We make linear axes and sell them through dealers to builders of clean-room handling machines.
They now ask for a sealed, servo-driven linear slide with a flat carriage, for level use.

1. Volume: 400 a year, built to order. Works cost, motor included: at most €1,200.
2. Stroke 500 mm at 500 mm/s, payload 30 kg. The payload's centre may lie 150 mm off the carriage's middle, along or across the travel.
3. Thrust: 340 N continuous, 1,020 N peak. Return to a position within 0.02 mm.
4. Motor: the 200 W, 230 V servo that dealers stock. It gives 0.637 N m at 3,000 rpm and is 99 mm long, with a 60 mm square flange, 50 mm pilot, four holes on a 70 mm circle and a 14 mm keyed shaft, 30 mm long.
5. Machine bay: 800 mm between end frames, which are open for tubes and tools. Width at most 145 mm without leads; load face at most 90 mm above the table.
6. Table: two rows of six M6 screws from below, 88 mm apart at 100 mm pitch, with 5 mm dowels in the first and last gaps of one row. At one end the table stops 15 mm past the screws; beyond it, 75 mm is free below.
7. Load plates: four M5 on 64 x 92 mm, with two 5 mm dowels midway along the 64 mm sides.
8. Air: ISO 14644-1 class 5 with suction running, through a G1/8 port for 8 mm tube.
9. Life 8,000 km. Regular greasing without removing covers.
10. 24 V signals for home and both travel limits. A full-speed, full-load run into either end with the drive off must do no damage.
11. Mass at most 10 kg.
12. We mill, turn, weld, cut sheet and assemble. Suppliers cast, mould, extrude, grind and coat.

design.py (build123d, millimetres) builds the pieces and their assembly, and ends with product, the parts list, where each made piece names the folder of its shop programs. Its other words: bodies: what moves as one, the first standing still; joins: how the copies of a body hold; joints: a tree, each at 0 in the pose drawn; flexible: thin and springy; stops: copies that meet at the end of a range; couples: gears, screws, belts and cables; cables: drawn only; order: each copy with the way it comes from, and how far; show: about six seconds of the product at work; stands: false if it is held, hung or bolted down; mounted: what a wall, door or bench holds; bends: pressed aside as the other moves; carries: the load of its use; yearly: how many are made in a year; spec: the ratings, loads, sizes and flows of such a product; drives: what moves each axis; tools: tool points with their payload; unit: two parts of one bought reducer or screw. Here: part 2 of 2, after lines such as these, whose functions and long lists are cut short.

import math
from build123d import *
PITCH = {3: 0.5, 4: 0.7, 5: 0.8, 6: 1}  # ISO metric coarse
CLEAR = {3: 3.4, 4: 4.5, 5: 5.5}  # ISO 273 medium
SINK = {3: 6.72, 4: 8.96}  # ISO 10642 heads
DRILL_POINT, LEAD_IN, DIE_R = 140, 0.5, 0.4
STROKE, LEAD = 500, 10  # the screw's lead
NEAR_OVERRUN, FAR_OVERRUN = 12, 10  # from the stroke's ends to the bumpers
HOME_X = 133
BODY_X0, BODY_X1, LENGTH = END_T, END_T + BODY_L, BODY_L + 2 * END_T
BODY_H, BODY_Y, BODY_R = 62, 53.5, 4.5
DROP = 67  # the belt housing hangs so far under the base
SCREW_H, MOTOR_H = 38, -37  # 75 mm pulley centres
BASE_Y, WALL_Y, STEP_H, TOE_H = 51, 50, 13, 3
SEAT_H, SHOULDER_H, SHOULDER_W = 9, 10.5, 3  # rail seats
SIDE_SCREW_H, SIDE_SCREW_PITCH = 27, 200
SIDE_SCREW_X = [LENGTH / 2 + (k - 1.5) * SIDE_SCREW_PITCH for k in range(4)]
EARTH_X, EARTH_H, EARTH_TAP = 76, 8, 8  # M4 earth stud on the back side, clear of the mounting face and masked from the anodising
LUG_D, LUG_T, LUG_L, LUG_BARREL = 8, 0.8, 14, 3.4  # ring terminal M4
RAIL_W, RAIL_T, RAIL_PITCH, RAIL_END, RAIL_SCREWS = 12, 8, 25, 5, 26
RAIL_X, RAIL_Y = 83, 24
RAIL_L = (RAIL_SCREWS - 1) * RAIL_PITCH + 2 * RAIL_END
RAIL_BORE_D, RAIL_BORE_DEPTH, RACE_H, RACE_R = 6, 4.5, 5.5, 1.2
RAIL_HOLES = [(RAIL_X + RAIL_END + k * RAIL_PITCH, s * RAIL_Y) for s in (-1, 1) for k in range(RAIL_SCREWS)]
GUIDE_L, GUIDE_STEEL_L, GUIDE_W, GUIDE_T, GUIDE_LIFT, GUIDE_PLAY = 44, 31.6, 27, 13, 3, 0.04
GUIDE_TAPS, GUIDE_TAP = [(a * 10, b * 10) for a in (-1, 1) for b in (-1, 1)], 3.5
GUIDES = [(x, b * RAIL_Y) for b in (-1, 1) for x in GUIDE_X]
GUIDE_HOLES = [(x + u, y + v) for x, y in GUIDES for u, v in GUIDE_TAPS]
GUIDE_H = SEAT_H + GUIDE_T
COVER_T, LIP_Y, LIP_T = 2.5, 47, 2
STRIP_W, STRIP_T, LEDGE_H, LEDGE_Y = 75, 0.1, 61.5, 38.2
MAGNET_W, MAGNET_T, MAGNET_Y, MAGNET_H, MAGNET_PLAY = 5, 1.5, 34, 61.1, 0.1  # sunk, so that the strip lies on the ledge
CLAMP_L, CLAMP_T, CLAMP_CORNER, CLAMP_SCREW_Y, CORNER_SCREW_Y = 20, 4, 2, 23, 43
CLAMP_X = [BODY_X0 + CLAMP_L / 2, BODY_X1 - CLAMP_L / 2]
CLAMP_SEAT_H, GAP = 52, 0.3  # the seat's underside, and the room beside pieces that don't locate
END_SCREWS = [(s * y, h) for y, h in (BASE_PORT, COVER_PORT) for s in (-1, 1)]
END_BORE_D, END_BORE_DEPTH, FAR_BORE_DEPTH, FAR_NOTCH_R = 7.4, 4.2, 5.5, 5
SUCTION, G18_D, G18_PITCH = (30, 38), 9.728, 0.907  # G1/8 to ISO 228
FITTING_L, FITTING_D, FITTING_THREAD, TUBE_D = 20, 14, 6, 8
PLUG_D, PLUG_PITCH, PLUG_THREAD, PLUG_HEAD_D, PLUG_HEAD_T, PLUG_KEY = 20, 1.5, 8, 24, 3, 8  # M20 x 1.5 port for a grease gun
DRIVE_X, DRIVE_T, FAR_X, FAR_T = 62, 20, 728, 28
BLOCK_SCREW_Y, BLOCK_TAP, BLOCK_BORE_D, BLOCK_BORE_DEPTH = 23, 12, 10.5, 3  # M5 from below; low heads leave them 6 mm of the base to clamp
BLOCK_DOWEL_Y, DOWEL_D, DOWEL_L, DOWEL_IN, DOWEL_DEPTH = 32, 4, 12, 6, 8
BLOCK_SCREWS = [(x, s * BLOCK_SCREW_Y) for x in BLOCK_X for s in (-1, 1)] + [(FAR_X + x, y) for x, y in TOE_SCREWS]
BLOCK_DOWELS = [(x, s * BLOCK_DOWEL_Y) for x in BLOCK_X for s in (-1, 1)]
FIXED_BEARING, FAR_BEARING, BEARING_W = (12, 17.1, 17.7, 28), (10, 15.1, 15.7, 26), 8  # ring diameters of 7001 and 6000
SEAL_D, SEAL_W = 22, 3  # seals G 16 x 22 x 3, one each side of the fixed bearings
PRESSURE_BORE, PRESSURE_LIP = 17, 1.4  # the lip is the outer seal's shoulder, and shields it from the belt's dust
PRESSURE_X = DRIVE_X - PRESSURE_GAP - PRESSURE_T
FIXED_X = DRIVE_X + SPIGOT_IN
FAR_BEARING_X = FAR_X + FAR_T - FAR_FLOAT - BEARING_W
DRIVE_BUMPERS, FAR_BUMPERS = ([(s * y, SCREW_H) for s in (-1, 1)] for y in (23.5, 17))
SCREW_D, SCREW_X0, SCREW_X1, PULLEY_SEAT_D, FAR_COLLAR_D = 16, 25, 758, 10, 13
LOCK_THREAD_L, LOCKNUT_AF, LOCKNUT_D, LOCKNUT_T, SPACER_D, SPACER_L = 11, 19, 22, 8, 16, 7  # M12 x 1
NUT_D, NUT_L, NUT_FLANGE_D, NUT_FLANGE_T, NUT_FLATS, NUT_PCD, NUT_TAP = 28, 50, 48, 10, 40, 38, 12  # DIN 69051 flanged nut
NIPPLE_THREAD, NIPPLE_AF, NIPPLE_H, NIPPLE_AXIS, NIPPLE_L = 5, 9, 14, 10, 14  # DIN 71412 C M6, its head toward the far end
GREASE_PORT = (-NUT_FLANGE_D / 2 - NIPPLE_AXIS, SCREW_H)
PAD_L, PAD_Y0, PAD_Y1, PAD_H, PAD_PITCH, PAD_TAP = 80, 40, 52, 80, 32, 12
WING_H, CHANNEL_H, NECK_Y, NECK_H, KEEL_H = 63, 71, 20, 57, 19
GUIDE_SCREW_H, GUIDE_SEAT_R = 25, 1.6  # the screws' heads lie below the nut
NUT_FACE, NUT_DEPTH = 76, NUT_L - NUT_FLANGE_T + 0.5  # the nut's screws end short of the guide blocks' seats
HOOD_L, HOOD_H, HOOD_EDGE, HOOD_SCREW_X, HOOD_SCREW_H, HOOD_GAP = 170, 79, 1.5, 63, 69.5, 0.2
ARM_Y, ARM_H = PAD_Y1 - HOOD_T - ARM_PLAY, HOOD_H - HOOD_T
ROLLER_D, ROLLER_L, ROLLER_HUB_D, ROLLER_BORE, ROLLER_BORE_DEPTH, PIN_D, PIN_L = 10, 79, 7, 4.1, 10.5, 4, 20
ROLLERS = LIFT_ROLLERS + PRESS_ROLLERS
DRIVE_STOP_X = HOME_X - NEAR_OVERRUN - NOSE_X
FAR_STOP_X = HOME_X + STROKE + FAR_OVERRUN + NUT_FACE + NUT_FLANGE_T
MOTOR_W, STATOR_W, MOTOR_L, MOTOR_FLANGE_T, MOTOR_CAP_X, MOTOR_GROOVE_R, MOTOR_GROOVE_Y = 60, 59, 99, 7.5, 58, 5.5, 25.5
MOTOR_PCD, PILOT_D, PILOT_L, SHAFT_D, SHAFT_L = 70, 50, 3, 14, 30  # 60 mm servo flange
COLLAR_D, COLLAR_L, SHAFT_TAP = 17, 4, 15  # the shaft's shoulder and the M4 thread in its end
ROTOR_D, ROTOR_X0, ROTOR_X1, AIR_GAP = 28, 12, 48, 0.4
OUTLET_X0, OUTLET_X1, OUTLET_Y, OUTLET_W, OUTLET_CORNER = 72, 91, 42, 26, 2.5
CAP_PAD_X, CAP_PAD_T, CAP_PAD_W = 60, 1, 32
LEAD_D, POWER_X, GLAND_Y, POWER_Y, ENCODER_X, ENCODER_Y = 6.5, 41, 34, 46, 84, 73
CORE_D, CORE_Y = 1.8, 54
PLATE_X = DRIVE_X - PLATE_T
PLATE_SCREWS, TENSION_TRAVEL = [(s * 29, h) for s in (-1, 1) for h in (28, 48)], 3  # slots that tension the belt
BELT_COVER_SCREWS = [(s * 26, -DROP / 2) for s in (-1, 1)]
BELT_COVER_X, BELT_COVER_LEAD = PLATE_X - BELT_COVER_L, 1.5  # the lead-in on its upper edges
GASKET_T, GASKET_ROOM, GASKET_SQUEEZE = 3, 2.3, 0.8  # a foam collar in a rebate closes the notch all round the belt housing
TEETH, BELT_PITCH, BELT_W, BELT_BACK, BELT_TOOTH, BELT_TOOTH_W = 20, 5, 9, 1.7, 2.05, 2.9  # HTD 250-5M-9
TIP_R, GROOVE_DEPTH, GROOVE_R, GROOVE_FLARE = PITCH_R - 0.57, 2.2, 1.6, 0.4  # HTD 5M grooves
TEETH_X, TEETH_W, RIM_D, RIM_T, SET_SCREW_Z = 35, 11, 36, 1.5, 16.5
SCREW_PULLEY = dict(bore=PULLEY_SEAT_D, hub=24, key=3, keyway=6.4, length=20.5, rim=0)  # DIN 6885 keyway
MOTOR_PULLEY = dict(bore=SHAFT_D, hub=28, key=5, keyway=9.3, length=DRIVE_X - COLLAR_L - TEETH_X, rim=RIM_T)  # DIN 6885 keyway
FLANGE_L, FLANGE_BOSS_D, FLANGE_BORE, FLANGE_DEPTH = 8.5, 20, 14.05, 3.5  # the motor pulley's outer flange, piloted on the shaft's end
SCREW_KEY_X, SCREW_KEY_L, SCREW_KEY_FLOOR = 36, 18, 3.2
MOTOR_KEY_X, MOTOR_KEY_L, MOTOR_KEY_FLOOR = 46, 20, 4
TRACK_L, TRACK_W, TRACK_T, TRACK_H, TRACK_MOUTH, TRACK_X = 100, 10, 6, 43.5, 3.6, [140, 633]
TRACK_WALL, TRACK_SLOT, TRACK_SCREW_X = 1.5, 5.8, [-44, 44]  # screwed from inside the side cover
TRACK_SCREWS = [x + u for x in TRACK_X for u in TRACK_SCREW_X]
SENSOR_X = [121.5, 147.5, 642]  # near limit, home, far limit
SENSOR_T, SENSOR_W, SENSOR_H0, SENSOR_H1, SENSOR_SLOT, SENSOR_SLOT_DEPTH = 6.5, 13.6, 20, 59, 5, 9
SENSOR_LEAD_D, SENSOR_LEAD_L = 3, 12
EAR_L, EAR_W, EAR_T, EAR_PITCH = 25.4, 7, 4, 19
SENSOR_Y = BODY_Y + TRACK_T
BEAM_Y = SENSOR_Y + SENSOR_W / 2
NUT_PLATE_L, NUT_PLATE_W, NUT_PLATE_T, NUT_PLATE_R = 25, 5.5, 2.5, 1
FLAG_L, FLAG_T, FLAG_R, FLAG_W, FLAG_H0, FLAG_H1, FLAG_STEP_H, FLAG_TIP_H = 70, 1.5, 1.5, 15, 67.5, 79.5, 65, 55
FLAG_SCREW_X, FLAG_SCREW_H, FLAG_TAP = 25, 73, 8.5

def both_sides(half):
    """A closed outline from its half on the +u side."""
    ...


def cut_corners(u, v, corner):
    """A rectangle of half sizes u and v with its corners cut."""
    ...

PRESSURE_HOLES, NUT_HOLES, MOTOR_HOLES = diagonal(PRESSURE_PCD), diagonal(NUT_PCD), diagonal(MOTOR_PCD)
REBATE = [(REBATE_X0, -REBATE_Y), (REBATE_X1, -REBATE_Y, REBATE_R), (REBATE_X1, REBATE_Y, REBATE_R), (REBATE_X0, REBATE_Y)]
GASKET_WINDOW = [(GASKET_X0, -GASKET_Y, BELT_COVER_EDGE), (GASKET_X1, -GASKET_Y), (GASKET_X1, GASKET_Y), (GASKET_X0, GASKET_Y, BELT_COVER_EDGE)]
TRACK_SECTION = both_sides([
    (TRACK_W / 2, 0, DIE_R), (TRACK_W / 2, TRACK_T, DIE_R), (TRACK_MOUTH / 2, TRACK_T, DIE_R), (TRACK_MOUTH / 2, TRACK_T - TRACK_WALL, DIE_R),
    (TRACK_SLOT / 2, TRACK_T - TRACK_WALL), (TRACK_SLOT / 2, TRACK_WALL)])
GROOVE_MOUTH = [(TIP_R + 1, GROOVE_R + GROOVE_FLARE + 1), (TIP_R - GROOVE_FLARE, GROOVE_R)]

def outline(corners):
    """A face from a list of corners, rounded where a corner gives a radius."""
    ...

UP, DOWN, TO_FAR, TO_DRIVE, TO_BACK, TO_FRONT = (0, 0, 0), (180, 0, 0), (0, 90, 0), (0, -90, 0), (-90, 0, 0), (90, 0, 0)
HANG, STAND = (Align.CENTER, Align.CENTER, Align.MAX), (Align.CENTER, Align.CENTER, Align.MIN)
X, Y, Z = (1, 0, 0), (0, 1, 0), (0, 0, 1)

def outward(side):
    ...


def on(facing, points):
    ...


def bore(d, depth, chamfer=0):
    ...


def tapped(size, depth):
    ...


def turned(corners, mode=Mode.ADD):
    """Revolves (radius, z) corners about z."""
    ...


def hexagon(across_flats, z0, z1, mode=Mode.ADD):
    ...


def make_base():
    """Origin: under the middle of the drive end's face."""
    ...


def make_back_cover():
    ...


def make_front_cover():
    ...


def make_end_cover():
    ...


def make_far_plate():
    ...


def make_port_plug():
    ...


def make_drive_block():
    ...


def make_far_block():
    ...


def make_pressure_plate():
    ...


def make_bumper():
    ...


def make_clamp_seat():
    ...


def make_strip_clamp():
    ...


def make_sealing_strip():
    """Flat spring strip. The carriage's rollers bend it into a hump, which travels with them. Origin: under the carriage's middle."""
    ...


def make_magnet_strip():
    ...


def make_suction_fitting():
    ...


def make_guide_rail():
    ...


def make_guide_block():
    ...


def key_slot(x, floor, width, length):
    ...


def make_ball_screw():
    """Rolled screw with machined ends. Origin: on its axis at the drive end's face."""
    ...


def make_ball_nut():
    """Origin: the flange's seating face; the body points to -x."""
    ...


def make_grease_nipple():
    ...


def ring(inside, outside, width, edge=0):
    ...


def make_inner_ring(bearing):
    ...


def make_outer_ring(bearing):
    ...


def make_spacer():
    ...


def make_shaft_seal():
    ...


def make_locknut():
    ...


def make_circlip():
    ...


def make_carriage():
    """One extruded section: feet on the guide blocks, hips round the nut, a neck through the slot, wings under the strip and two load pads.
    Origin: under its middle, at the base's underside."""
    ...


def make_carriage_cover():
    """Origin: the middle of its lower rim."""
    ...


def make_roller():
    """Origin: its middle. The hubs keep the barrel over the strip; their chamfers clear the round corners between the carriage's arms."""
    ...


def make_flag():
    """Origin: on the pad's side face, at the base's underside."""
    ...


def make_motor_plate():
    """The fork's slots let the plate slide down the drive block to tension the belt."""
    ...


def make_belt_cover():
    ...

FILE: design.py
def make_housing_gasket():
    """Drawn at its free size. Origin as the base's."""
    with BuildPart() as gasket:
        extrude(outline(REBATE), GASKET_T, dir=Z)
        extrude(outline(GASKET_WINDOW), GASKET_T, dir=Z, mode=Mode.SUBTRACT)
    return gasket.part


def pulley_profile(hub, length, rim):
    """The outside, from the plain end to the hub's. The belt slides on over a chamfered end of the teeth."""
    if rim:
        teeth = [(TIP_R - LEAD_IN, 0), (TIP_R, LEAD_IN), (TIP_R, TEETH_W), (RIM_D / 2, TEETH_W), (RIM_D / 2, TEETH_W + rim)]
    else:
        teeth = [(TIP_R - LEAD_IN, 0), (TIP_R, LEAD_IN), (TIP_R, TEETH_W - LEAD_IN), (TIP_R - LEAD_IN, TEETH_W)]
    return [*teeth, (hub / 2, TEETH_W + rim), (hub / 2, length - LEAD_IN), (hub / 2 - LEAD_IN, length)]


def pulley(bore, hub, key, keyway, length, rim):
    """The body that both pulleys share."""
    r, floor = bore / 2, TIP_R - GROOVE_DEPTH + GROOVE_R
    turned([(r, LEAD_IN), (r + LEAD_IN, 0), *pulley_profile(hub, length, rim), (r + LEAD_IN, length), (r, length - LEAD_IN)])
    with BuildSketch() as grooves:
        with PolarLocations(0, TEETH):
            Polygon(*GROOVE_MOUTH, (floor, GROOVE_R), (floor, -GROOVE_R), *[(u, -v) for u, v in reversed(GROOVE_MOUTH)], align=None)
        with PolarLocations(floor, TEETH):
            Circle(GROOVE_R)
    extrude(grooves.sketch, TEETH_W, dir=Z, mode=Mode.SUBTRACT)
    Box(keyway, key, length, align=(Align.MIN, Align.CENTER, Align.MIN), mode=Mode.SUBTRACT)


def make_screw_pulley():
    """It stops on the screw's step, and has no flange, so that the belt slides straight on."""
    with BuildPart() as wheel:
        pulley(**SCREW_PULLEY)
        with Locations(Location((0, 0, SET_SCREW_Z), TO_FAR), Location((0, 0, SET_SCREW_Z), TO_BACK)):
            Cylinder(2, SCREW_PULLEY["hub"] / 2, align=STAND, mode=Mode.SUBTRACT)  # M4 set screws on the key and on the shaft
    return wheel.part


def make_motor_pulley():
    """The screw in the shaft's end clamps it against the shaft's shoulder; the belt runs between its rim and the loose flange."""
    with BuildPart() as wheel:
        pulley(**MOTOR_PULLEY)
    return wheel.part


def pulley_flange_profile():
    """From the recess outward, and round to the screw's hole."""
    recess, rim, boss, hole = FLANGE_BORE / 2, RIM_D / 2, FLANGE_BOSS_D / 2, CLEAR[4] / 2
    return [(hole, FLANGE_DEPTH), (recess, FLANGE_DEPTH), (recess, GAP), (recess + GAP, 0), (rim - GAP, 0), (rim, GAP), (rim, RIM_T),
            (boss, RIM_T), (boss, FLANGE_L - LEAD_IN), (boss - LEAD_IN, FLANGE_L), (hole, FLANGE_L)]


def make_pulley_flange():
    """Origin: the face that bears on the pulley."""
    with BuildPart() as flange:
        turned(pulley_flange_profile())
    return flange.part


def make_belt():
    """Origin: midway between the pulleys, on the belt's edge."""
    centres = SCREW_H - MOTOR_H
    reach = TIP_R - BELT_TOOTH + BELT_TOOTH_W
    teeth = [Location((s * reach, k * BELT_PITCH - centres / 2)) for s in (-1, 1) for k in range(centres // BELT_PITCH + 1)]
    teeth += [Location((0, s * centres / 2), s * k * 360 / TEETH) * Location((reach, 0)) for s in (-1, 1) for k in range(1, TEETH // 2)]
    with BuildPart() as belt:
        with BuildSketch(Plane.YZ):
            SlotCenterToCenter(centres, 2 * (TIP_R + BELT_BACK), rotation=90)
            SlotCenterToCenter(centres, 2 * TIP_R, rotation=90, mode=Mode.SUBTRACT)
            with Locations(*teeth):
                SlotOverall(2 * BELT_TOOTH_W, BELT_TOOTH_W)
            SlotCenterToCenter(centres, 2 * (TIP_R + BELT_BACK), rotation=90, mode=Mode.INTERSECT)
        extrude(amount=BELT_W)
    return belt.part


def make_motor():
    """Origin: the middle of the flange's face."""
    grooves = [(a * MOTOR_GROOVE_Y, b * MOTOR_GROOVE_Y) for a in (-1, 1) for b in (-1, 1)]
    with BuildPart() as motor:
        with BuildSketch(Plane.YZ):
            RectangleRounded(MOTOR_W, MOTOR_W, 1)
        extrude(amount=MOTOR_FLANGE_T)
        for start, end, width in ((MOTOR_FLANGE_T, MOTOR_CAP_X, STATOR_W), (MOTOR_CAP_X, MOTOR_L, MOTOR_W)):  # stator, encoder cap
            with BuildSketch(Plane.YZ.offset(start)):
                Polygon(*cut_corners(width / 2, width / 2, 5), align=None)
                with Locations(*grooves):
                    Circle(MOTOR_GROOVE_R, mode=Mode.SUBTRACT)
            extrude(amount=end - start, dir=X)
        outlet = [(OUTLET_X0, 0), (OUTLET_X0, OUTLET_CORNER - OUTLET_Y), (OUTLET_X0 + OUTLET_CORNER, -OUTLET_Y), (OUTLET_X1, -OUTLET_Y), (OUTLET_X1, 0)]
        extrude(outline(outlet), OUTLET_W / 2, dir=Z, both=True)
        pad = both_sides([(CAP_PAD_W / 2, MOTOR_W / 2), (CAP_PAD_W / 2 - CAP_PAD_T, MOTOR_W / 2 + CAP_PAD_T)])
        extrude(Plane.YZ.offset(CAP_PAD_X) * outline([(-y, h) for h, y in pad]), OUTLET_X1 - CAP_PAD_X, dir=X)  # raised pad under the outlet
        with on(TO_FRONT, [(POWER_X, 0, 0)]):
            Cylinder(LEAD_D / 2 + 1, GLAND_Y, align=STAND)  # gland of the power lead
        with on(TO_DRIVE, [(0, 0, 0)]):
            Cylinder(PILOT_D / 2 - 0.01, PILOT_L, align=STAND)  # h7
        with on(TO_DRIVE, [(0, y, h) for y, h in MOTOR_HOLES]):
            bore(CLEAR[5], MOTOR_FLANGE_T)
        with on(TO_DRIVE, [(-PILOT_L, 0, 0)]):
            bore(SHAFT_D + 0.1, MOTOR_CAP_X + PILOT_L)
            bore(COLLAR_D + 0.1, ROTOR_X0 + PILOT_L)
        with on(TO_DRIVE, [(ROTOR_X0 - AIR_GAP, 0, 0)]):
            bore(ROTOR_D + 2 * AIR_GAP, ROTOR_X1 - ROTOR_X0 + 2 * AIR_GAP)
    return motor.part


def make_motor_shaft():
    with BuildPart() as shaft:
        r = SHAFT_D / 2
        revolve(outline([(-SHAFT_L, 0), (-SHAFT_L, r - LEAD_IN), (LEAD_IN - SHAFT_L, r), (-COLLAR_L, r), (-COLLAR_L, COLLAR_D / 2), (ROTOR_X0, COLLAR_D / 2),
                         (ROTOR_X0, ROTOR_D / 2), (ROTOR_X1, ROTOR_D / 2), (ROTOR_X1, r), (MOTOR_CAP_X - 0.1, r), (MOTOR_CAP_X - 0.1, 0)]), Axis.X)
        extrude(key_slot(MOTOR_KEY_X - DRIVE_X, -MOTOR_KEY_FLOOR, MOTOR_PULLEY["key"], MOTOR_KEY_L), -r, mode=Mode.SUBTRACT)
        with on(TO_DRIVE, [(-SHAFT_L, 0, 0)]):
            tapped(4, SHAFT_TAP)
    return shaft.part


def make_ring_terminal():
    """The barrel points to +x."""
    with BuildPart() as lug:
        with BuildSketch():
            Circle(LUG_D / 2)
            Rectangle(LUG_L, LUG_BARREL - 1, align=(Align.MIN, Align.CENTER))
            Circle(4.3 / 2, mode=Mode.SUBTRACT)
        extrude(amount=LUG_T)
        with on(TO_FAR, [(LUG_L, 0, LUG_BARREL / 2 + 0.1)]):
            Cylinder(LUG_BARREL / 2, LUG_L / 2, align=HANG)
    return lug.part


def make_key(width, length):
    with BuildPart() as key:
        extrude(key_slot(0, 0, width, length), width)
    return key.part


# ---------------------------------------------------------------- sensors
def make_sensor_rail():
    """Origin: the middle of its back; z points away from the side cover."""
    with BuildPart() as rail:
        extrude(Plane.YZ * outline(TRACK_SECTION), TRACK_L / 2, dir=X, both=True)
        with on(DOWN, [(x, 0, 0) for x in TRACK_SCREW_X]):
            bore(CLEAR[3], TRACK_WALL)
    return rail.part


def make_nut_plate():
    with BuildPart() as plate:
        with BuildSketch():
            RectangleRounded(NUT_PLATE_L, NUT_PLATE_W, NUT_PLATE_R)
        extrude(amount=NUT_PLATE_T)
        with on(DOWN, [(s * EAR_PITCH / 2, 0, 0) for s in (-1, 1)]):
            bore(3, NUT_PLATE_T)
    return plate.part


def make_sensor():
    """Slot sensor with its four-pin plug. Origin: between its ears, on the face that lies on the rail."""
    low, high = SENSOR_H0 - TRACK_H, SENSOR_H1 - TRACK_H
    with BuildPart() as sensor:
        with Locations((0, low, 0)):
            Box(SENSOR_T, high - low, SENSOR_W, align=(Align.CENTER, Align.MIN, Align.MIN))
        with Locations((0, high, SENSOR_W / 2)):
            Box(SENSOR_T, SENSOR_SLOT_DEPTH, SENSOR_SLOT, align=(Align.CENTER, Align.MAX, Align.CENTER), mode=Mode.SUBTRACT)
        extrude(outline(cut_corners(EAR_L / 2, EAR_W / 2, 1.5)), EAR_T, dir=Z)
        with on(DOWN, [(s * EAR_PITCH / 2, 0, 0) for s in (-1, 1)]):
            bore(3.5, EAR_T)
    return sensor.part


# ---------------------------------------------------------------- standard fasteners
def shank(d, length):
    return [(0, -length), (0.39 * d, -length), (d / 2, 0.12 * d - length)]


def make_cap_screw(d, length):
    head, key = {3: (5.5, 2.5), 4: (7, 3), 5: (8.5, 4)}[d]
    with BuildPart() as screw:
        turned([*shank(d, length), (d / 2, 0), (head / 2, 0), (head / 2, 0.9 * d), (0.45 * head, d), (0, d)])
        hexagon(key, 0.45 * d, d, Mode.SUBTRACT)
    return screw.part


def make_button_screw(d, length):
    head, key, height = 1.9 * d, {3: 2, 4: 2.5, 5: 3}[d], 0.55 * d
    with BuildPart() as screw:
        with BuildSketch(Plane.XZ):
            with BuildLine():
                Polyline((0.21 * head, height), (0, height), *shank(d, length), (d / 2, 0), (head / 2, 0), (head / 2, 0.15 * height))
                RadiusArc((0.21 * head, height), (head / 2, 0.15 * height), 1.1 * d)
            make_face()
        revolve(axis=Axis.Z)
        hexagon(key, 0.4 * height, height, Mode.SUBTRACT)
    return screw.part


def make_countersunk_screw(d, length):
    with BuildPart() as screw:
        turned([*shank(d, length), (d / 2, (d - SINK[d]) / 2), (SINK[d] / 2, 0), (0, 0)])
        hexagon({3: 2, 4: 2.5}[d], -0.44 * d, 0, Mode.SUBTRACT)
    return screw.part


def make_set_screw(d, length):
    with BuildPart() as screw:
        turned([*shank(d, length), (d / 2, 0), (0, 0)])
        hexagon(d / 2, -0.39 * length, 0, Mode.SUBTRACT)
    return screw.part


def make_dowel(d, length):
    with BuildPart() as pin:
        Cylinder(d / 2, length, align=STAND)
        chamfer(pin.edges().filter_by(GeomType.CIRCLE), 0.1 * d)
    return pin.part


def make_m3_nut():
    with BuildPart() as nut:
        hexagon(5.5, 0, 2.4)
        with Locations((0, 0, 2.4)):
            bore(3, 2.4)
    return nut.part


def at(x, y, h, facing=UP):
    """A place in the product, by its height over the base's underside."""
    return Location((x, y, h + DROP), facing)


if __name__ == "__main__":
    rail, guide, bumper, roller, magnet = make_guide_rail(), make_guide_block(), make_bumper(), make_roller(), make_magnet_strip()
    seat, clamp, track, nut_plate, sensor = make_clamp_seat(), make_strip_clamp(), make_sensor_rail(), make_nut_plate(), make_sensor()
    fixed_inner, fixed_outer, spacer, seal = make_inner_ring(FIXED_BEARING), make_outer_ring(FIXED_BEARING), make_spacer(), make_shaft_seal()
    cap = {size: make_cap_screw(*size) for size in ((3, 6), (3, 10), (4, 12), (4, 16), (5, 8), (5, 16), (5, 25))}
    button = {size: make_button_screw(*size) for size in ((3, 8), (4, 6), (4, 12), (4, 45), (5, 16), (5, 20))}
    flush = {size: make_countersunk_screw(*size) for size in ((3, 8), (3, 10), (4, 12))}
    set_screw, dowel, pin, washer, m3_nut = make_set_screw(4, 5), make_dowel(DOWEL_D, DOWEL_L), make_dowel(PIN_D, PIN_L), ring(5.3, 10, 1), make_m3_nut()
    screw_pulley_at, locknut_x, nut_x = at(TEETH_X + TEETH_W, 0, SCREW_H, TO_DRIVE), FIXED_X - SPACER_L - LOCKNUT_T, HOME_X + NUT_FACE
    set_screw_places = [Location((SCREW_KEY_FLOOR + SCREW_PULLEY["key"] + 5, 0, SET_SCREW_Z), TO_FAR), Location((0, PULLEY_SEAT_D / 2 + 5, SET_SCREW_Z), TO_BACK)]

    assembly = Compound(children=[
        at(0, 0, 0) * make_base(),  # Base-1
        *[at(RAIL_X, s * RAIL_Y, SEAT_H) * rail for s in (-1, 1)],  # Guide rail
        *[at(x, y, SEAT_H + RAIL_T - RAIL_BORE_DEPTH) * cap[3, 10] for x, y in RAIL_HOLES],  # Rail screw
        *[at(HOME_X + x, y, SEAT_H) * guide for x, y in GUIDES],  # Guide block
        at(HOME_X, 0, 0) * make_carriage(),  # Carriage-1
        *[at(HOME_X + x, y, GUIDE_SCREW_H) * cap[3, 6] for x, y in GUIDE_HOLES],  # Guide screw
        at(DRIVE_X, 0, 0) * make_drive_block(),  # Drive block-1
        at(FAR_X, 0, 0) * make_far_block(),  # Far block-1
        *[at(x, y, BLOCK_BORE_DEPTH, DOWN) * button[5, 16] for x, y in BLOCK_SCREWS],  # Block screw
        *[at(x, y, SEAT_H + DOWEL_IN, DOWN) * dowel for x, y in BLOCK_DOWELS],  # Block dowel
        *[at(DRIVE_STOP_X, y, h, TO_DRIVE) * bumper for y, h in DRIVE_BUMPERS],  # Bumper
        *[at(FAR_STOP_X, y, h, TO_FAR) * bumper for y, h in FAR_BUMPERS],  # Bumper
        at(FIXED_X + 2 * BEARING_W, 0, SCREW_H, TO_FAR) * seal,  # Shaft seal-1
        at(PRESSURE_X + PRESSURE_LIP + SEAL_W, 0, SCREW_H, TO_DRIVE) * seal,  # Shaft seal-2
        *[at(FIXED_X + k * BEARING_W, 0, SCREW_H, TO_FAR) * fixed_outer for k in range(2)],  # Fixed bearing outer
        *[at(FIXED_X + k * BEARING_W, 0, SCREW_H, TO_FAR) * fixed_inner for k in range(2)],  # Fixed bearing inner
        at(PRESSURE_X, 0, SCREW_H, TO_FAR) * make_pressure_plate(),  # Pressure plate-1
        *[at(PRESSURE_X, y, SCREW_H + h, TO_DRIVE) * cap[4, 12] for y, h in PRESSURE_HOLES],  # Pressure plate screw
        at(0, 0, SCREW_H) * make_ball_screw(),  # Ball screw-1
        at(nut_x, 0, SCREW_H) * make_ball_nut(),  # Ball nut-1
        *[at(nut_x + NUT_FLANGE_T, y, SCREW_H + h, TO_FAR) * button[5, 20] for y, h in NUT_HOLES],  # Ball nut screw
        at(nut_x + NUT_FLANGE_T / 2, -NUT_FLANGE_D / 2, SCREW_H, TO_FRONT) * make_grease_nipple(),  # Grease nipple-1
        *[at(x, 0, SCREW_H, TO_FAR) * spacer for x in (FIXED_X - SPACER_L, FIXED_X + 2 * BEARING_W)],  # Spacer
        at(locknut_x, 0, SCREW_H, TO_FAR) * make_locknut(),  # Locknut-1
        at(locknut_x + LOCKNUT_T / 2, 0, SCREW_H + FIXED_BEARING[0] / 2 + 3) * make_set_screw(3, 3),  # Locknut set screw-1
        at(FAR_BEARING_X, 0, SCREW_H, TO_FAR) * make_outer_ring(FAR_BEARING),  # Far bearing outer-1
        at(FAR_BEARING_X, 0, SCREW_H, TO_FAR) * make_inner_ring(FAR_BEARING),  # Far bearing inner-1
        at(FAR_BEARING_X + BEARING_W, 0, SCREW_H, TO_FAR) * make_circlip(),  # Circlip-1
        at(0, 0, 0) * make_housing_gasket(),  # Housing gasket-1
        at(PLATE_X, 0, 0) * make_motor_plate(),  # Motor plate-1
        *[at(PLATE_X, y, h, TO_DRIVE) * washer for y, h in PLATE_SCREWS],  # Washer
        *[at(PLATE_X - 1, y, h, TO_DRIVE) * cap[5, 25] for y, h in PLATE_SCREWS],  # Motor plate screw
        at(DRIVE_X, 0, MOTOR_H) * make_motor(),  # Motor-1
        at(DRIVE_X, 0, MOTOR_H) * make_motor_shaft(),  # Motor shaft-1
        *[at(DRIVE_X + MOTOR_FLANGE_T, y, MOTOR_H + h, TO_FAR) * cap[5, 16] for y, h in MOTOR_HOLES],  # Motor screw
        at(EARTH_X, BASE_Y, EARTH_H, TO_BACK) * make_ring_terminal(),  # Earth terminal-1
        at(EARTH_X, BASE_Y + LUG_T, EARTH_H, TO_BACK) * button[4, 6],  # Earth screw-1
        at(MOTOR_KEY_X, 0, MOTOR_H - MOTOR_KEY_FLOOR, DOWN) * make_key(MOTOR_PULLEY["key"], MOTOR_KEY_L),  # Motor key-1
        at(SCREW_KEY_X, 0, SCREW_H + SCREW_KEY_FLOOR) * make_key(SCREW_PULLEY["key"], SCREW_KEY_L),  # Pulley key-1
        at(TEETH_X, 0, MOTOR_H, TO_FAR) * make_motor_pulley(),  # Motor pulley-1
        at(TEETH_X, 0, MOTOR_H, TO_DRIVE) * make_pulley_flange(),  # Pulley flange-1
        at(TEETH_X - FLANGE_L, 0, MOTOR_H, TO_DRIVE) * cap[4, 16],  # Pulley flange screw-1
        screw_pulley_at * make_screw_pulley(),  # Screw pulley-1
        *[screw_pulley_at * place * set_screw for place in set_screw_places],  # Pulley set screw
        at(TEETH_X + (TEETH_W - BELT_W) / 2, 0, (SCREW_H + MOTOR_H) / 2) * make_belt(),  # Timing belt-1
        at(BELT_COVER_X, 0, 0) * make_belt_cover(),  # Belt cover-1
        *[at(BELT_COVER_X, y, h, TO_DRIVE) * button[4, 45] for y, h in BELT_COVER_SCREWS],  # Belt cover screw
        at(0, 0, 0) * make_front_cover(),  # Front cover-1
        at(0, 0, 0) * make_back_cover(),  # Back cover-1
        *[at(x, s * BODY_Y, SIDE_SCREW_H, outward(s)) * flush[3, 8] for s in (-1, 1) for x in SIDE_SCREW_X],  # Side screw
        *[at(LENGTH / 2, s * MAGNET_Y, MAGNET_H) * magnet for s in (-1, 1)],  # Magnet strip
        *[at(x, 0, 0) * seat for x in CLAMP_X],  # Clamp seat
        *[at(x, s * CORNER_SCREW_Y, BODY_H) * flush[3, 10] for x in CLAMP_X for s in (-1, 1)],  # Corner screw
        at(HOME_X, 0, 0) * make_sealing_strip(),  # Sealing strip-1
        *[at(x, 0, LEDGE_H + STRIP_T) * clamp for x in CLAMP_X],  # Strip clamp
        *[at(x, s * CLAMP_SCREW_Y, LEDGE_H + STRIP_T + CLAMP_T) * flush[4, 12] for x in CLAMP_X for s in (-1, 1)],  # Clamp screw
        *[at(HOME_X + x, 0, h, TO_BACK) * roller for x, h in ROLLERS],  # Strip roller
        *[at(HOME_X + x, s * (ARM_Y - PIN_L), h, outward(s)) * pin for s in (-1, 1) for x, h in ROLLERS],  # Roller pin
        at(HOME_X, 0, WING_H) * make_carriage_cover(),  # Carriage cover-1
        *[at(HOME_X + a * HOOD_SCREW_X, s * PAD_Y1, HOOD_SCREW_H, outward(s)) * button[4, 12] for s in (-1, 1) for a in (-1, 1)],  # Carriage cover screw
        at(HOME_X, -PAD_Y1, 0) * make_flag(),  # Flag-1
        *[at(HOME_X + a * FLAG_SCREW_X, -PAD_Y1 - FLAG_T, FLAG_SCREW_H, TO_FRONT) * cap[5, 8] for a in (-1, 1)],  # Flag screw
        at(0, 0, 0) * make_end_cover(),  # End cover-1
        at(BODY_X1, 0, 0) * make_far_plate(),  # Far plate-1
        *[at(END_BORE_DEPTH, y, h, TO_DRIVE) * cap[4, 16] for y, h in END_SCREWS],  # End screw
        *[at(LENGTH - FAR_BORE_DEPTH, y, h, TO_FAR) * cap[4, 16] for y, h in END_SCREWS],  # End screw
        at(LENGTH, *SUCTION, TO_FAR) * make_suction_fitting(),  # Suction fitting-1
        at(LENGTH, *GREASE_PORT, TO_FAR) * make_port_plug(),  # Port plug-1
        *[at(x, -BODY_Y, TRACK_H, TO_FRONT) * track for x in TRACK_X],  # Sensor rail
        *[at(x, -BODY_Y - TRACK_WALL, TRACK_H, TO_FRONT) * m3_nut for x in TRACK_SCREWS],  # Sensor rail nut

        *[at(x, COVER_T - BODY_Y, TRACK_H, TO_BACK) * button[3, 8] for x in TRACK_SCREWS],  # Sensor rail screw
        *[at(x, TRACK_WALL + NUT_PLATE_T - SENSOR_Y, TRACK_H, TO_FRONT) * nut_plate for x in SENSOR_X],  # Nut plate
        *[at(x, -SENSOR_Y, TRACK_H, TO_FRONT) * sensor for x in SENSOR_X],  # Slot sensor
        *[at(x + s * EAR_PITCH / 2, -SENSOR_Y - EAR_T, TRACK_H, TO_FRONT) * button[3, 8] for x in SENSOR_X for s in (-1, 1)],  # Sensor screw
    ])


# ---------------------------------------------------------------- the product
def copies(piece, *numbers):
    return [f"{piece}-{n}" for n in numbers]


def every(piece, count):
    return copies(piece, *range(1, count + 1))


def spot(x, y, h):
    return [x, y, h + DROP]


def put(names, way=None, travel=30):
    step = {"put": [names] if isinstance(names, str) else names}
    return {**step, "from": way, "travel": travel} if way else step


def thread(male, d, pitch, start, end):
    return {"male": male, "d": d, "pitch": pitch, "from": start, "to": end}


def made(folder, material, finish):
    return {"folder": folder, "material": material, "finish": finish}


ABOVE, BELOW, FAR, DRIVE, BACK, FRONT = [0, 0, 1], [0, 0, -1], [1, 0, 0], [-1, 0, 0], [0, 1, 0], [0, -1, 0]
PLATE, PROFILE, STAINLESS, ANODISED = "aluminium 6061-T6", "aluminium 6063-T6", "stainless steel 304", "anodised aluminium"
SERVO = "AC servo motor 200 W 230 V 0.637 N m 3000 rpm, 60 mm flange, keyed shaft with M4 end thread, 17-bit encoder"
BALL_SCREW = "ball screw 16 x 10 C7 with flanged nut, ends machined"
# The pair's rings are ground to their preload, about 100 N, which the locknut sets as it closes the inner rings; the V mark across both shows their way round.
PAIRED_BEARING = "angular contact ball bearing 7001A DB P5 12 x 28 x 8, of a matched back-to-back pair, light preload, greased for life"
SEALED_BEARING = "deep groove ball bearing 6000-2RS 10 x 26 x 8, sealed and greased for life"
GUIDE_BLOCK = "linear guide block MLG12, recirculating balls, C 4.3 kN, C0 6.2 kN, self-lubricating for 20,000 km"
BELT_DRAW = TEETH_X + TEETH_W - SCREW_X0  # the belt is clear of both shafts
RATED_THRUST, TOP_SPEED, PAYLOAD = 340, 500, 30  # 0.637 N m at 3000 rpm through 1:1 and a 10 mm lead, at 85%

product = {
    "name": "Cleanroom ball-screw slide, 500 mm stroke, motor underneath",
    "yearly": 400,
    "pieces": {
        "Base": made("base", PROFILE, ANODISED),
        "Front cover": made("front_cover", PROFILE, ANODISED),
        "Back cover": made("back_cover", PROFILE, ANODISED),
        "End cover": made("end_cover", PLATE, ANODISED),
        "Far plate": made("far_plate", PLATE, ANODISED),
        "Drive block": made("drive_block", PLATE, ANODISED),
        "Far block": made("far_block", PLATE, ANODISED),
        "Clamp seat": made("clamp_seat", PLATE, ANODISED),
        "Strip clamp": made("strip_clamp", STAINLESS, "stainless steel"),
        "Carriage": made("carriage", PROFILE, ANODISED),
        "Carriage cover": made("carriage_cover", PLATE, ANODISED),
        "Strip roller": made("strip_roller", "acetal (POM)", "white plastic"),
        "Flag": made("flag", STAINLESS, "stainless steel"),
        "Motor plate": made("motor_plate", PLATE, ANODISED),
        "Belt cover": made("belt_cover", PLATE, ANODISED),
        "Screw pulley": made("screw_pulley", PLATE, ANODISED),
        "Motor pulley": made("motor_pulley", PLATE, ANODISED),
        "Pulley flange": made("pulley_flange", PLATE, ANODISED),
        "Housing gasket": made("housing_gasket", "foam", "black rubber"),  # closed-cell EPDM, self-adhesive on its upper face
        "Pressure plate": made("pressure_plate", "steel C45", "blackened steel"),
        "Spacer": made("spacer", "steel C45", "blackened steel"),
        "Bumper": made("bumper", "TPU", "#c8862a rubber"),
        "Sensor rail": made("sensor_rail", PROFILE, ANODISED),
        "Nut plate": made("nut_plate", STAINLESS, "stainless steel"),
        "Guide rail": {"bought": f"profile rail 12 x 8 x {RAIL_L} for MLG12", "material": "bearing steel 100Cr6", "finish": "steel", "grams": 410},
        "Guide block": {"bought": GUIDE_BLOCK, "material": "bearing steel 100Cr6", "finish": "steel", "grams": 48,
                        "threads": [thread(False, 3, PITCH[3], [u, v, GUIDE_T], [u, v, GUIDE_T - GUIDE_TAP]) for u, v in GUIDE_TAPS]},
        "Ball screw": {"bought": BALL_SCREW, "material": "steel C45", "finish": "steel", "grams": 975,
                       "threads": [thread(True, FIXED_BEARING[0], 1, [TEETH_X + TEETH_W, 0, 0], [TEETH_X + TEETH_W + LOCK_THREAD_L, 0, 0])]},
        "Ball nut": {"bought": BALL_SCREW, "material": "case-hardening steel 16MnCr5", "finish": "steel", "grams": 220,
                     "threads": [thread(False, 6, PITCH[6], [NUT_FLANGE_T / 2, -NUT_FLANGE_D / 2, 0], [NUT_FLANGE_T / 2, NIPPLE_THREAD + 2 - NUT_FLANGE_D / 2, 0])]},
        "Grease nipple": {"bought": "grease nipple DIN 71412 C M6, 90 degrees", "material": "brass C360", "finish": "brass", "grams": 9,
                          "threads": [thread(True, 6, PITCH[6], [0, 0, 0], [0, 0, -NIPPLE_THREAD])]},
        "Fixed bearing outer": {"bought": PAIRED_BEARING, "material": "bearing steel 100Cr6", "finish": "steel", "grams": 14},
        "Fixed bearing inner": {"bought": PAIRED_BEARING, "material": "bearing steel 100Cr6", "finish": "steel", "grams": 7},
        "Far bearing outer": {"bought": SEALED_BEARING, "material": "bearing steel 100Cr6", "finish": "steel", "grams": 13},
        "Far bearing inner": {"bought": SEALED_BEARING, "material": "bearing steel 100Cr6", "finish": "steel", "grams": 6},
        "Shaft seal": {"bought": "shaft seal G 16 x 22 x 3", "material": "rubber NBR", "finish": "black rubber", "grams": 1},
        "Locknut": {"bought": "bearing locknut M12 x 1", "material": "steel C45", "finish": "blackened steel", "grams": 14,
                    "threads": [thread(False, FIXED_BEARING[0], 1, [0, 0, 0], [0, 0, LOCKNUT_T]),
                                thread(False, 3, PITCH[3], [-LOCKNUT_AF / 2, 0, LOCKNUT_T / 2], [-FIXED_BEARING[0] / 2, 0, LOCKNUT_T / 2])]},
        "Circlip": {"bought": "circlip DIN 471 10 x 1", "material": "spring steel", "finish": "blackened steel", "grams": 0.4, "flexible": True},
        "Motor": {"bought": SERVO, "material": "aluminium A380", "finish": "black paint", "grams": 870},
        "Earth terminal": {"bought": "ring terminal M4 for 1.5 mm2, serrated", "material": "copper", "finish": "tin", "grams": 0.8},
        "Motor shaft": {"bought": SERVO, "material": "steel C45", "finish": "steel", "grams": 230,
                        "threads": [thread(False, 4, PITCH[4], [-SHAFT_L, 0, 0], [SHAFT_TAP - SHAFT_L, 0, 0])]},
        "Motor key": {"bought": "parallel key DIN 6885 A 5 x 5 x 20", "material": "steel C45", "finish": "steel", "grams": 4},
        "Pulley key": {"bought": "parallel key DIN 6885 A 3 x 3 x 18", "material": "steel C45", "finish": "steel", "grams": 1},
        "Timing belt": {"bought": "timing belt HTD 250-5M-9", "material": "rubber CR", "finish": "black rubber", "grams": 9},
        # Slit and punched by the strip mill: it is thinner than any sheet that the laser cuts.
        "Sealing strip": {"bought": "hard-rolled magnetic stainless sealing strip 75 x 0.1", "material": "stainless steel 430", "finish": "stainless steel", "grams": 44, "flexible": True},
        "Magnet strip": {"bought": "rubber-bonded ferrite magnet strip 5 x 1.5", "material": "rubber NBR", "finish": "black rubber", "grams": 21},
        "Suction fitting": {"bought": "push-in fitting G1/8 for 8 mm tube", "material": "brass C360", "finish": "nickel", "grams": 14,
                            "threads": [thread(True, G18_D, G18_PITCH, [0, 0, 0], [0, 0, -FITTING_THREAD])]},
        "Port plug": {"bought": "blanking screw M20 x 1.5 with hexagon socket", "material": "PA6", "finish": "light grey plastic", "grams": 4,
                      "threads": [thread(True, PLUG_D, PLUG_PITCH, [0, 0, 0], [0, 0, -PLUG_THREAD])]},
        "Slot sensor": {"bought": "slot photo sensor 5 mm, 24 V 15 mA, NPN, with 4-pin plug", "material": "PBT-GF30", "finish": "#45453e plastic", "grams": 5},
        "Rail screw": {"bought": "ISO4762 M3x10"},
        "Guide screw": {"bought": "ISO4762 M3x6"},
        "Block screw": {"bought": "ISO7380 M5x16"},
        "Block dowel": {"bought": "ISO2338 4x12"},  # m6
        "Pressure plate screw": {"bought": "ISO4762 M4x12"},  # 0.8 N m each: 4 kN on the outer rings, four times the peak thrust
        "Ball nut screw": {"bought": "ISO7380 M5x20"},  # low heads leave the far bumpers their squeeze
        "Locknut set screw": {"bought": "ISO4026 M3x3"},
        "Washer": {"bought": "ISO7089 M5"},
        "Motor plate screw": {"bought": "ISO4762 M5x25"},
        "Motor screw": {"bought": "ISO4762 M5x16"},
        "Earth screw": {"bought": "ISO7380 M4x6", "finish": "stainless steel"},
        "Pulley flange screw": {"bought": "ISO4762 M4x16"},  # 2.5 N m: the clamped hub holds twice the peak torque, so that the key's play is never taken up
        "Pulley set screw": {"bought": "ISO4026 M4x5"},
        "Belt cover screw": {"bought": "ISO7380 M4x45", "finish": "stainless steel"},
        "Side screw": {"bought": "ISO10642 M3x8", "finish": "stainless steel"},
        "Corner screw": {"bought": "ISO10642 M3x10", "finish": "stainless steel"},
        "Clamp screw": {"bought": "ISO10642 M4x12", "finish": "stainless steel"},
        "Roller pin": {"bought": "ISO2338 4x20"},  # h8; a magnet draws it out to change a roller
        "Carriage cover screw": {"bought": "ISO7380 M4x12", "finish": "stainless steel"},
        "Flag screw": {"bought": "ISO4762 M5x8", "finish": "stainless steel"},
        "End screw": {"bought": "ISO4762 M4x16", "finish": "stainless steel"},
        "Sensor rail nut": {"bought": "ISO4032 M3"},
        "Sensor rail screw": {"bought": "ISO7380 M3x8"},
        "Sensor screw": {"bought": "ISO7380 M3x8", "finish": "blackened steel"},
    },
    "bodies": {
        "frame": ["Base-1"],
        "carriage": ["Carriage-1", "Carriage cover-1", "Ball nut-1", "Grease nipple-1", "Flag-1", *every("Guide block", 4), *every("Guide screw", 16),
                     *every("Ball nut screw", 4), *every("Roller pin", 8), *every("Carriage cover screw", 4), *every("Flag screw", 2)],
        "screw": ["Ball screw-1", *every("Spacer", 2), "Locknut-1", "Locknut set screw-1", "Far bearing inner-1", "Circlip-1", "Screw pulley-1", "Pulley key-1",
                  *every("Fixed bearing inner", 2), *every("Pulley set screw", 2)],
        "rotor": ["Motor shaft-1", "Motor key-1", "Motor pulley-1", "Pulley flange-1", "Pulley flange screw-1"],
        **{f"roller {n}": [f"Strip roller-{n}"] for n in range(1, 5)},
    },
    # The set screws, the screws of pulley flange, pressure plate and bearing blocks and all screws of the carriage take medium threadlocker, which is not listed as a join
    "joins": [
        *[[name, "Drive block-1", "press"] for name in [*copies("Block dowel", 1, 2), "Shaft seal-1"]],
        *[[name, "Far block-1", "press"] for name in copies("Block dowel", 3, 4)],
        *[[name, "Drive block-1", "glue"] for name in copies("Bumper", 1, 2)],
        *[[name, "Far block-1", "glue"] for name in copies("Bumper", 3, 4)],
        ["Shaft seal-2", "Pressure plate-1", "press"], ["Housing gasket-1", "Base-1", "glue"],
        ["Magnet strip-1", "Front cover-1", "glue"], ["Magnet strip-2", "Back cover-1", "glue"], ["Circlip-1", "Ball screw-1", "snap"],
    ],
    "joints": [
        {"name": "travel", "type": "slide", "on": "frame", "moves": "carriage", "at": spot(HOME_X, 0, GUIDE_H), "axis": FAR, "range": [-NEAR_OVERRUN, STROKE + FAR_OVERRUN]},
        {"name": "screw", "type": "hinge", "on": "frame", "moves": "screw", "at": spot(FIXED_X, 0, SCREW_H), "axis": FAR},
        {"name": "rotor", "type": "hinge", "on": "frame", "moves": "rotor", "at": spot(DRIVE_X, 0, MOTOR_H), "axis": FAR},
        *[{"name": f"roller {n}", "type": "hinge", "on": "carriage", "moves": f"roller {n}", "at": spot(HOME_X + x, 0, h), "axis": BACK} for n, (x, h) in enumerate(ROLLERS, 1)],
    ],
    "stops": [
        {"joint": "travel", "at": -NEAR_OVERRUN, "between": ["Carriage-1", "Bumper-1"]},
        {"joint": "travel", "at": STROKE + FAR_OVERRUN, "between": ["Ball nut-1", "Bumper-3"]},
    ],
    "couples": [
        {"follows": "screw", "drive": "travel", "ratio": -360 / LEAD, "between": ["Ball screw-1", "Ball nut-1"], "unit": True},
        {"follows": "rotor", "drive": "screw", "between": ["Motor pulley-1", "Screw pulley-1"], "belt": "Timing belt-1"},
        *[{"follows": f"roller {n}", "drive": "travel", "between": [f"Strip roller-{n}", "Sealing strip-1"], "friction": True} for n in range(1, 5)],
    ],
    "bends": [["Sealing strip-1", name] for name in [*every("Strip roller", 4), *every("Roller pin", 8), "Carriage-1", "Carriage cover-1"]],
    "drives": [{"joint": "travel", "by": ["Motor-1", "Motor shaft-1"], "rated": RATED_THRUST, "peak": 3 * RATED_THRUST, "speed": TOP_SPEED, "brake": False}],
    "tools": [{"on": "Carriage-1", "at": spot(HOME_X, 0, PAD_H), "payload_kg": PAYLOAD}],
    # Supply: the servo drive and its 24 V unit stand in the machine's cabinet; the axis has no board of its own.
    #   230 V three-phase from the drive, 1.6 A (4.7 A peak): motor, by the power lead, 4 x 0.75 mm2 (U, V, W, earth); a 6 A breaker stands ahead of the drive.
    #   Earth: the motor by its power lead, the base by a 1.5 mm2 lead from its own stud to the cabinet's earth bar.
    #   5 V from the drive, 0.2 A: encoder, by the screened encoder lead (5 V, 0 V, serial pair).
    #   24 V from the cabinet, fused at 1 A, 3 x 15 mA: near limit, home and far limit sensors, each by its own plug and lead (24 V, 0 V, output) to the drive's inputs.
    #   No fan, and no brake: upright use takes the braked motor. The machine's stop button opens the drive's safe torque off inputs; a broken limit lead stops the axis too.
    "cables": [
        {"d": LEAD_D, "finish": "black rubber", "through": [["frame", spot(DRIVE_X + POWER_X, -GLAND_Y, MOTOR_H), FRONT], ["frame", spot(DRIVE_X + POWER_X, -POWER_Y, MOTOR_H), FRONT]]},
        {"d": LEAD_D, "finish": "black rubber", "through": [["frame", spot(DRIVE_X + ENCODER_X, -OUTLET_Y, MOTOR_H), FRONT], ["frame", spot(DRIVE_X + ENCODER_X, -ENCODER_Y, MOTOR_H), FRONT]]},
        {"d": 2.5, "finish": "green and yellow plastic", "through": [  # the base's own earth lead
            ["frame", spot(EARTH_X + k * LUG_L, BASE_Y + LUG_BARREL / 2, EARTH_H), FAR] for k in (1, 3)]},
        *[{"d": SENSOR_LEAD_D, "finish": "black rubber", "through": [  # sensor leads
            ["frame", spot(x, -BEAM_Y, SENSOR_H0), BELOW], ["frame", spot(x + SENSOR_LEAD_L / 2, SENSOR_LEAD_L / 2 - BEAM_Y, SENSOR_H0 - SENSOR_LEAD_L), [1, 1, -1.5]]]} for x in SENSOR_X],
        {"d": CORE_D, "finish": "black rubber", "through": [  # a core of the power lead, beyond its sheath
            ["frame", spot(DRIVE_X + POWER_X, -y, MOTOR_H), FRONT] for y in (POWER_Y, CORE_Y)]},
    ],
    "order": [
        put("Base-1"),
        put(every("Guide rail", 2), ABOVE),
        put(every("Rail screw", 2 * RAIL_SCREWS), ABOVE),
        put(copies("Guide block", 1, 3), FAR, RAIL_L),
        put(copies("Guide block", 2, 4), FAR, RAIL_L),
        put("Carriage-1", ABOVE),
        put(every("Guide screw", 16), ABOVE, 60),
        {"group": "fixed bearing", "steps": [
            put("Drive block-1"),
            put(["Shaft seal-1", *copies("Bumper", 1, 2)], FAR),
            put(["Fixed bearing outer-2", "Fixed bearing inner-2"], DRIVE),
            put(["Fixed bearing outer-1", "Fixed bearing inner-1"], DRIVE),
            {"group": "sealed plate", "steps": [put("Pressure plate-1"), put("Shaft seal-2", FAR)]},
            put("@sealed plate", DRIVE),
            put(every("Pressure plate screw", 4), DRIVE)]},
        put("@fixed bearing", ABOVE, 70),
        put([*copies("Block dowel", 1, 2), *copies("Block screw", 1, 2)], BELOW),
        {"group": "ball screw", "steps": [put(["Ball screw-1", "Ball nut-1"]), put("Grease nipple-1", FRONT), put("Spacer-2", DRIVE, 70)]},
        put("@ball screw", FAR, 200),
        put("Spacer-1", DRIVE, 50),
        put("Locknut-1", DRIVE, 40),
        put("Locknut set screw-1", ABOVE),
        {"group": "far support", "steps": [put("Far block-1"), put(copies("Bumper", 3, 4), DRIVE)]},
        put("@far support", FAR, 50),
        put([*copies("Block dowel", 3, 4), *copies("Block screw", 3, 4, 5, 6)], BELOW),
        put(["Far bearing outer-1", "Far bearing inner-1"], FAR, 40),
        put("Circlip-1", FAR),
        put(every("Ball nut screw", 4), FAR),  # tightened through the far block, with the carriage run up to it, so that the bearing centres the nut
        put("Housing gasket-1", BELOW),
        {"group": "motor", "steps": [
            put(["Motor-1", "Motor shaft-1"]),
            put("Motor key-1", BELOW),
            put("Motor plate-1", DRIVE, 40),
            put(every("Motor screw", 4), FAR, 110)]},
        put("@motor", BELOW, 70),
        put(every("Washer", 4), DRIVE),
        put(copies("Motor plate screw", 2, 4), DRIVE),  # snug, with the plate at the top of its slots: the belt has 3 mm of slack
        put("Motor pulley-1", DRIVE, 40),
        put("Pulley key-1", ABOVE),
        put("Screw pulley-1", DRIVE, 50),
        put("Pulley set screw-1", ABOVE),
        put("Pulley set screw-2", BACK, 15),
        {"put": ["Timing belt-1"], "path": [[-BELT_DRAW, 0, 0], [0, 0, -DROP]]},  # up through the gasket, then along the teeth of both pulleys
        put("Pulley flange-1", DRIVE),
        put("Pulley flange screw-1", DRIVE),
        put(copies("Motor plate screw", 1, 3), DRIVE),  # all four are tightened while 130 N presses on the fork's tips: 70 N in each span of the belt
        put("Earth terminal-1", BACK),
        put("Earth screw-1", BACK),
        put("Belt cover-1", BELOW, 80),
        put(every("Belt cover screw", 2), DRIVE, 50),
        {"group": "back side", "steps": [put("Back cover-1"), put("Magnet strip-2", ABOVE)]},
        put("@back side", BACK, 40),
        put(copies("Side screw", 5, 6, 7, 8), BACK),
        {"group": "near sensors", "steps": [
            put("Sensor rail-1"), put("Nut plate-1", DRIVE, 50), put("Nut plate-2", FAR, 60),
            put(copies("Slot sensor", 1, 2), FRONT), put(copies("Sensor screw", 1, 2, 3, 4), FRONT),
            put("Sensor rail nut-1", DRIVE), put("Sensor rail nut-2", FAR)]},
        {"group": "far sensor", "steps": [
            put("Sensor rail-2"), put("Nut plate-3", FAR, 60),
            put("Slot sensor-3", FRONT), put(copies("Sensor screw", 5, 6), FRONT),
            put("Sensor rail nut-3", DRIVE), put("Sensor rail nut-4", FAR)]},
        {"group": "front side", "steps": [
            put("Front cover-1"), put("Magnet strip-1", ABOVE),
            put("@near sensors", FRONT), put(copies("Sensor rail screw", 1, 2), BACK),
            put("@far sensor", FRONT), put(copies("Sensor rail screw", 3, 4), BACK)]},
        put("@front side", FRONT, 40),
        put(copies("Side screw", 1, 2, 3, 4), FRONT),
        put("Clamp seat-1", DRIVE),
        put("Clamp seat-2", FAR),
        put(every("Corner screw", 4), ABOVE),
        put(copies("Strip roller", 1, 2), ABOVE),
        put(copies("Roller pin", 1, 2), FRONT),
        put(copies("Roller pin", 5, 6), BACK),
        put("Sealing strip-1", ABOVE),
        put(copies("Strip roller", 3, 4), ABOVE),
        put(copies("Roller pin", 3, 4), FRONT),
        put(copies("Roller pin", 7, 8), BACK),
        put(every("Strip clamp", 2), ABOVE),
        put(copies("Clamp screw", 1, 2), ABOVE),
        put(copies("Clamp screw", 3, 4), ABOVE),  # tightened with 10 N on the strip's tab, which keeps the hump 2.5 mm under the carriage cover
        put("Carriage cover-1", ABOVE),
        put(copies("Carriage cover screw", 1, 2), FRONT),
        put(copies("Carriage cover screw", 3, 4), BACK),
        put("Flag-1", FRONT),
        put(every("Flag screw", 2), FRONT),
        put("End cover-1", DRIVE),
        put(copies("End screw", 1, 2, 3, 4), DRIVE),
        put("Far plate-1", FAR),
        put(copies("End screw", 5, 6, 7, 8), FAR),
        put(["Suction fitting-1", "Port plug-1"], FAR),
    ],
    "show": [
        {"move": {"travel": STROKE}, "seconds": 2},
        {"move": {"travel": 0.6 * STROKE}, "seconds": 1},
        {"move": {"travel": 0.8 * STROKE}, "seconds": 0.8},
        {"move": {"travel": 0}, "seconds": 2},
    ],
    "carries": [{"on": ["Carriage-1"], "newtons": 10 * PAYLOAD}],
    "stands": False,
    "mounted": ["Base-1"],
    "spec": {
        "grams": 8000,
        "size": [LENGTH + FITTING_L, None, DROP + PAD_H],
        "volts": 230,
        "watts": 200,
        "loads": [{"joint": "travel", "newtons": 3 * RATED_THRUST}],
        "mates": [["Far plate-1", "G1/8"], ["Motor plate-1", "PCD 70"], ["Carriage-1", "M5"], ["Base-1", "M6"]],
    },
}
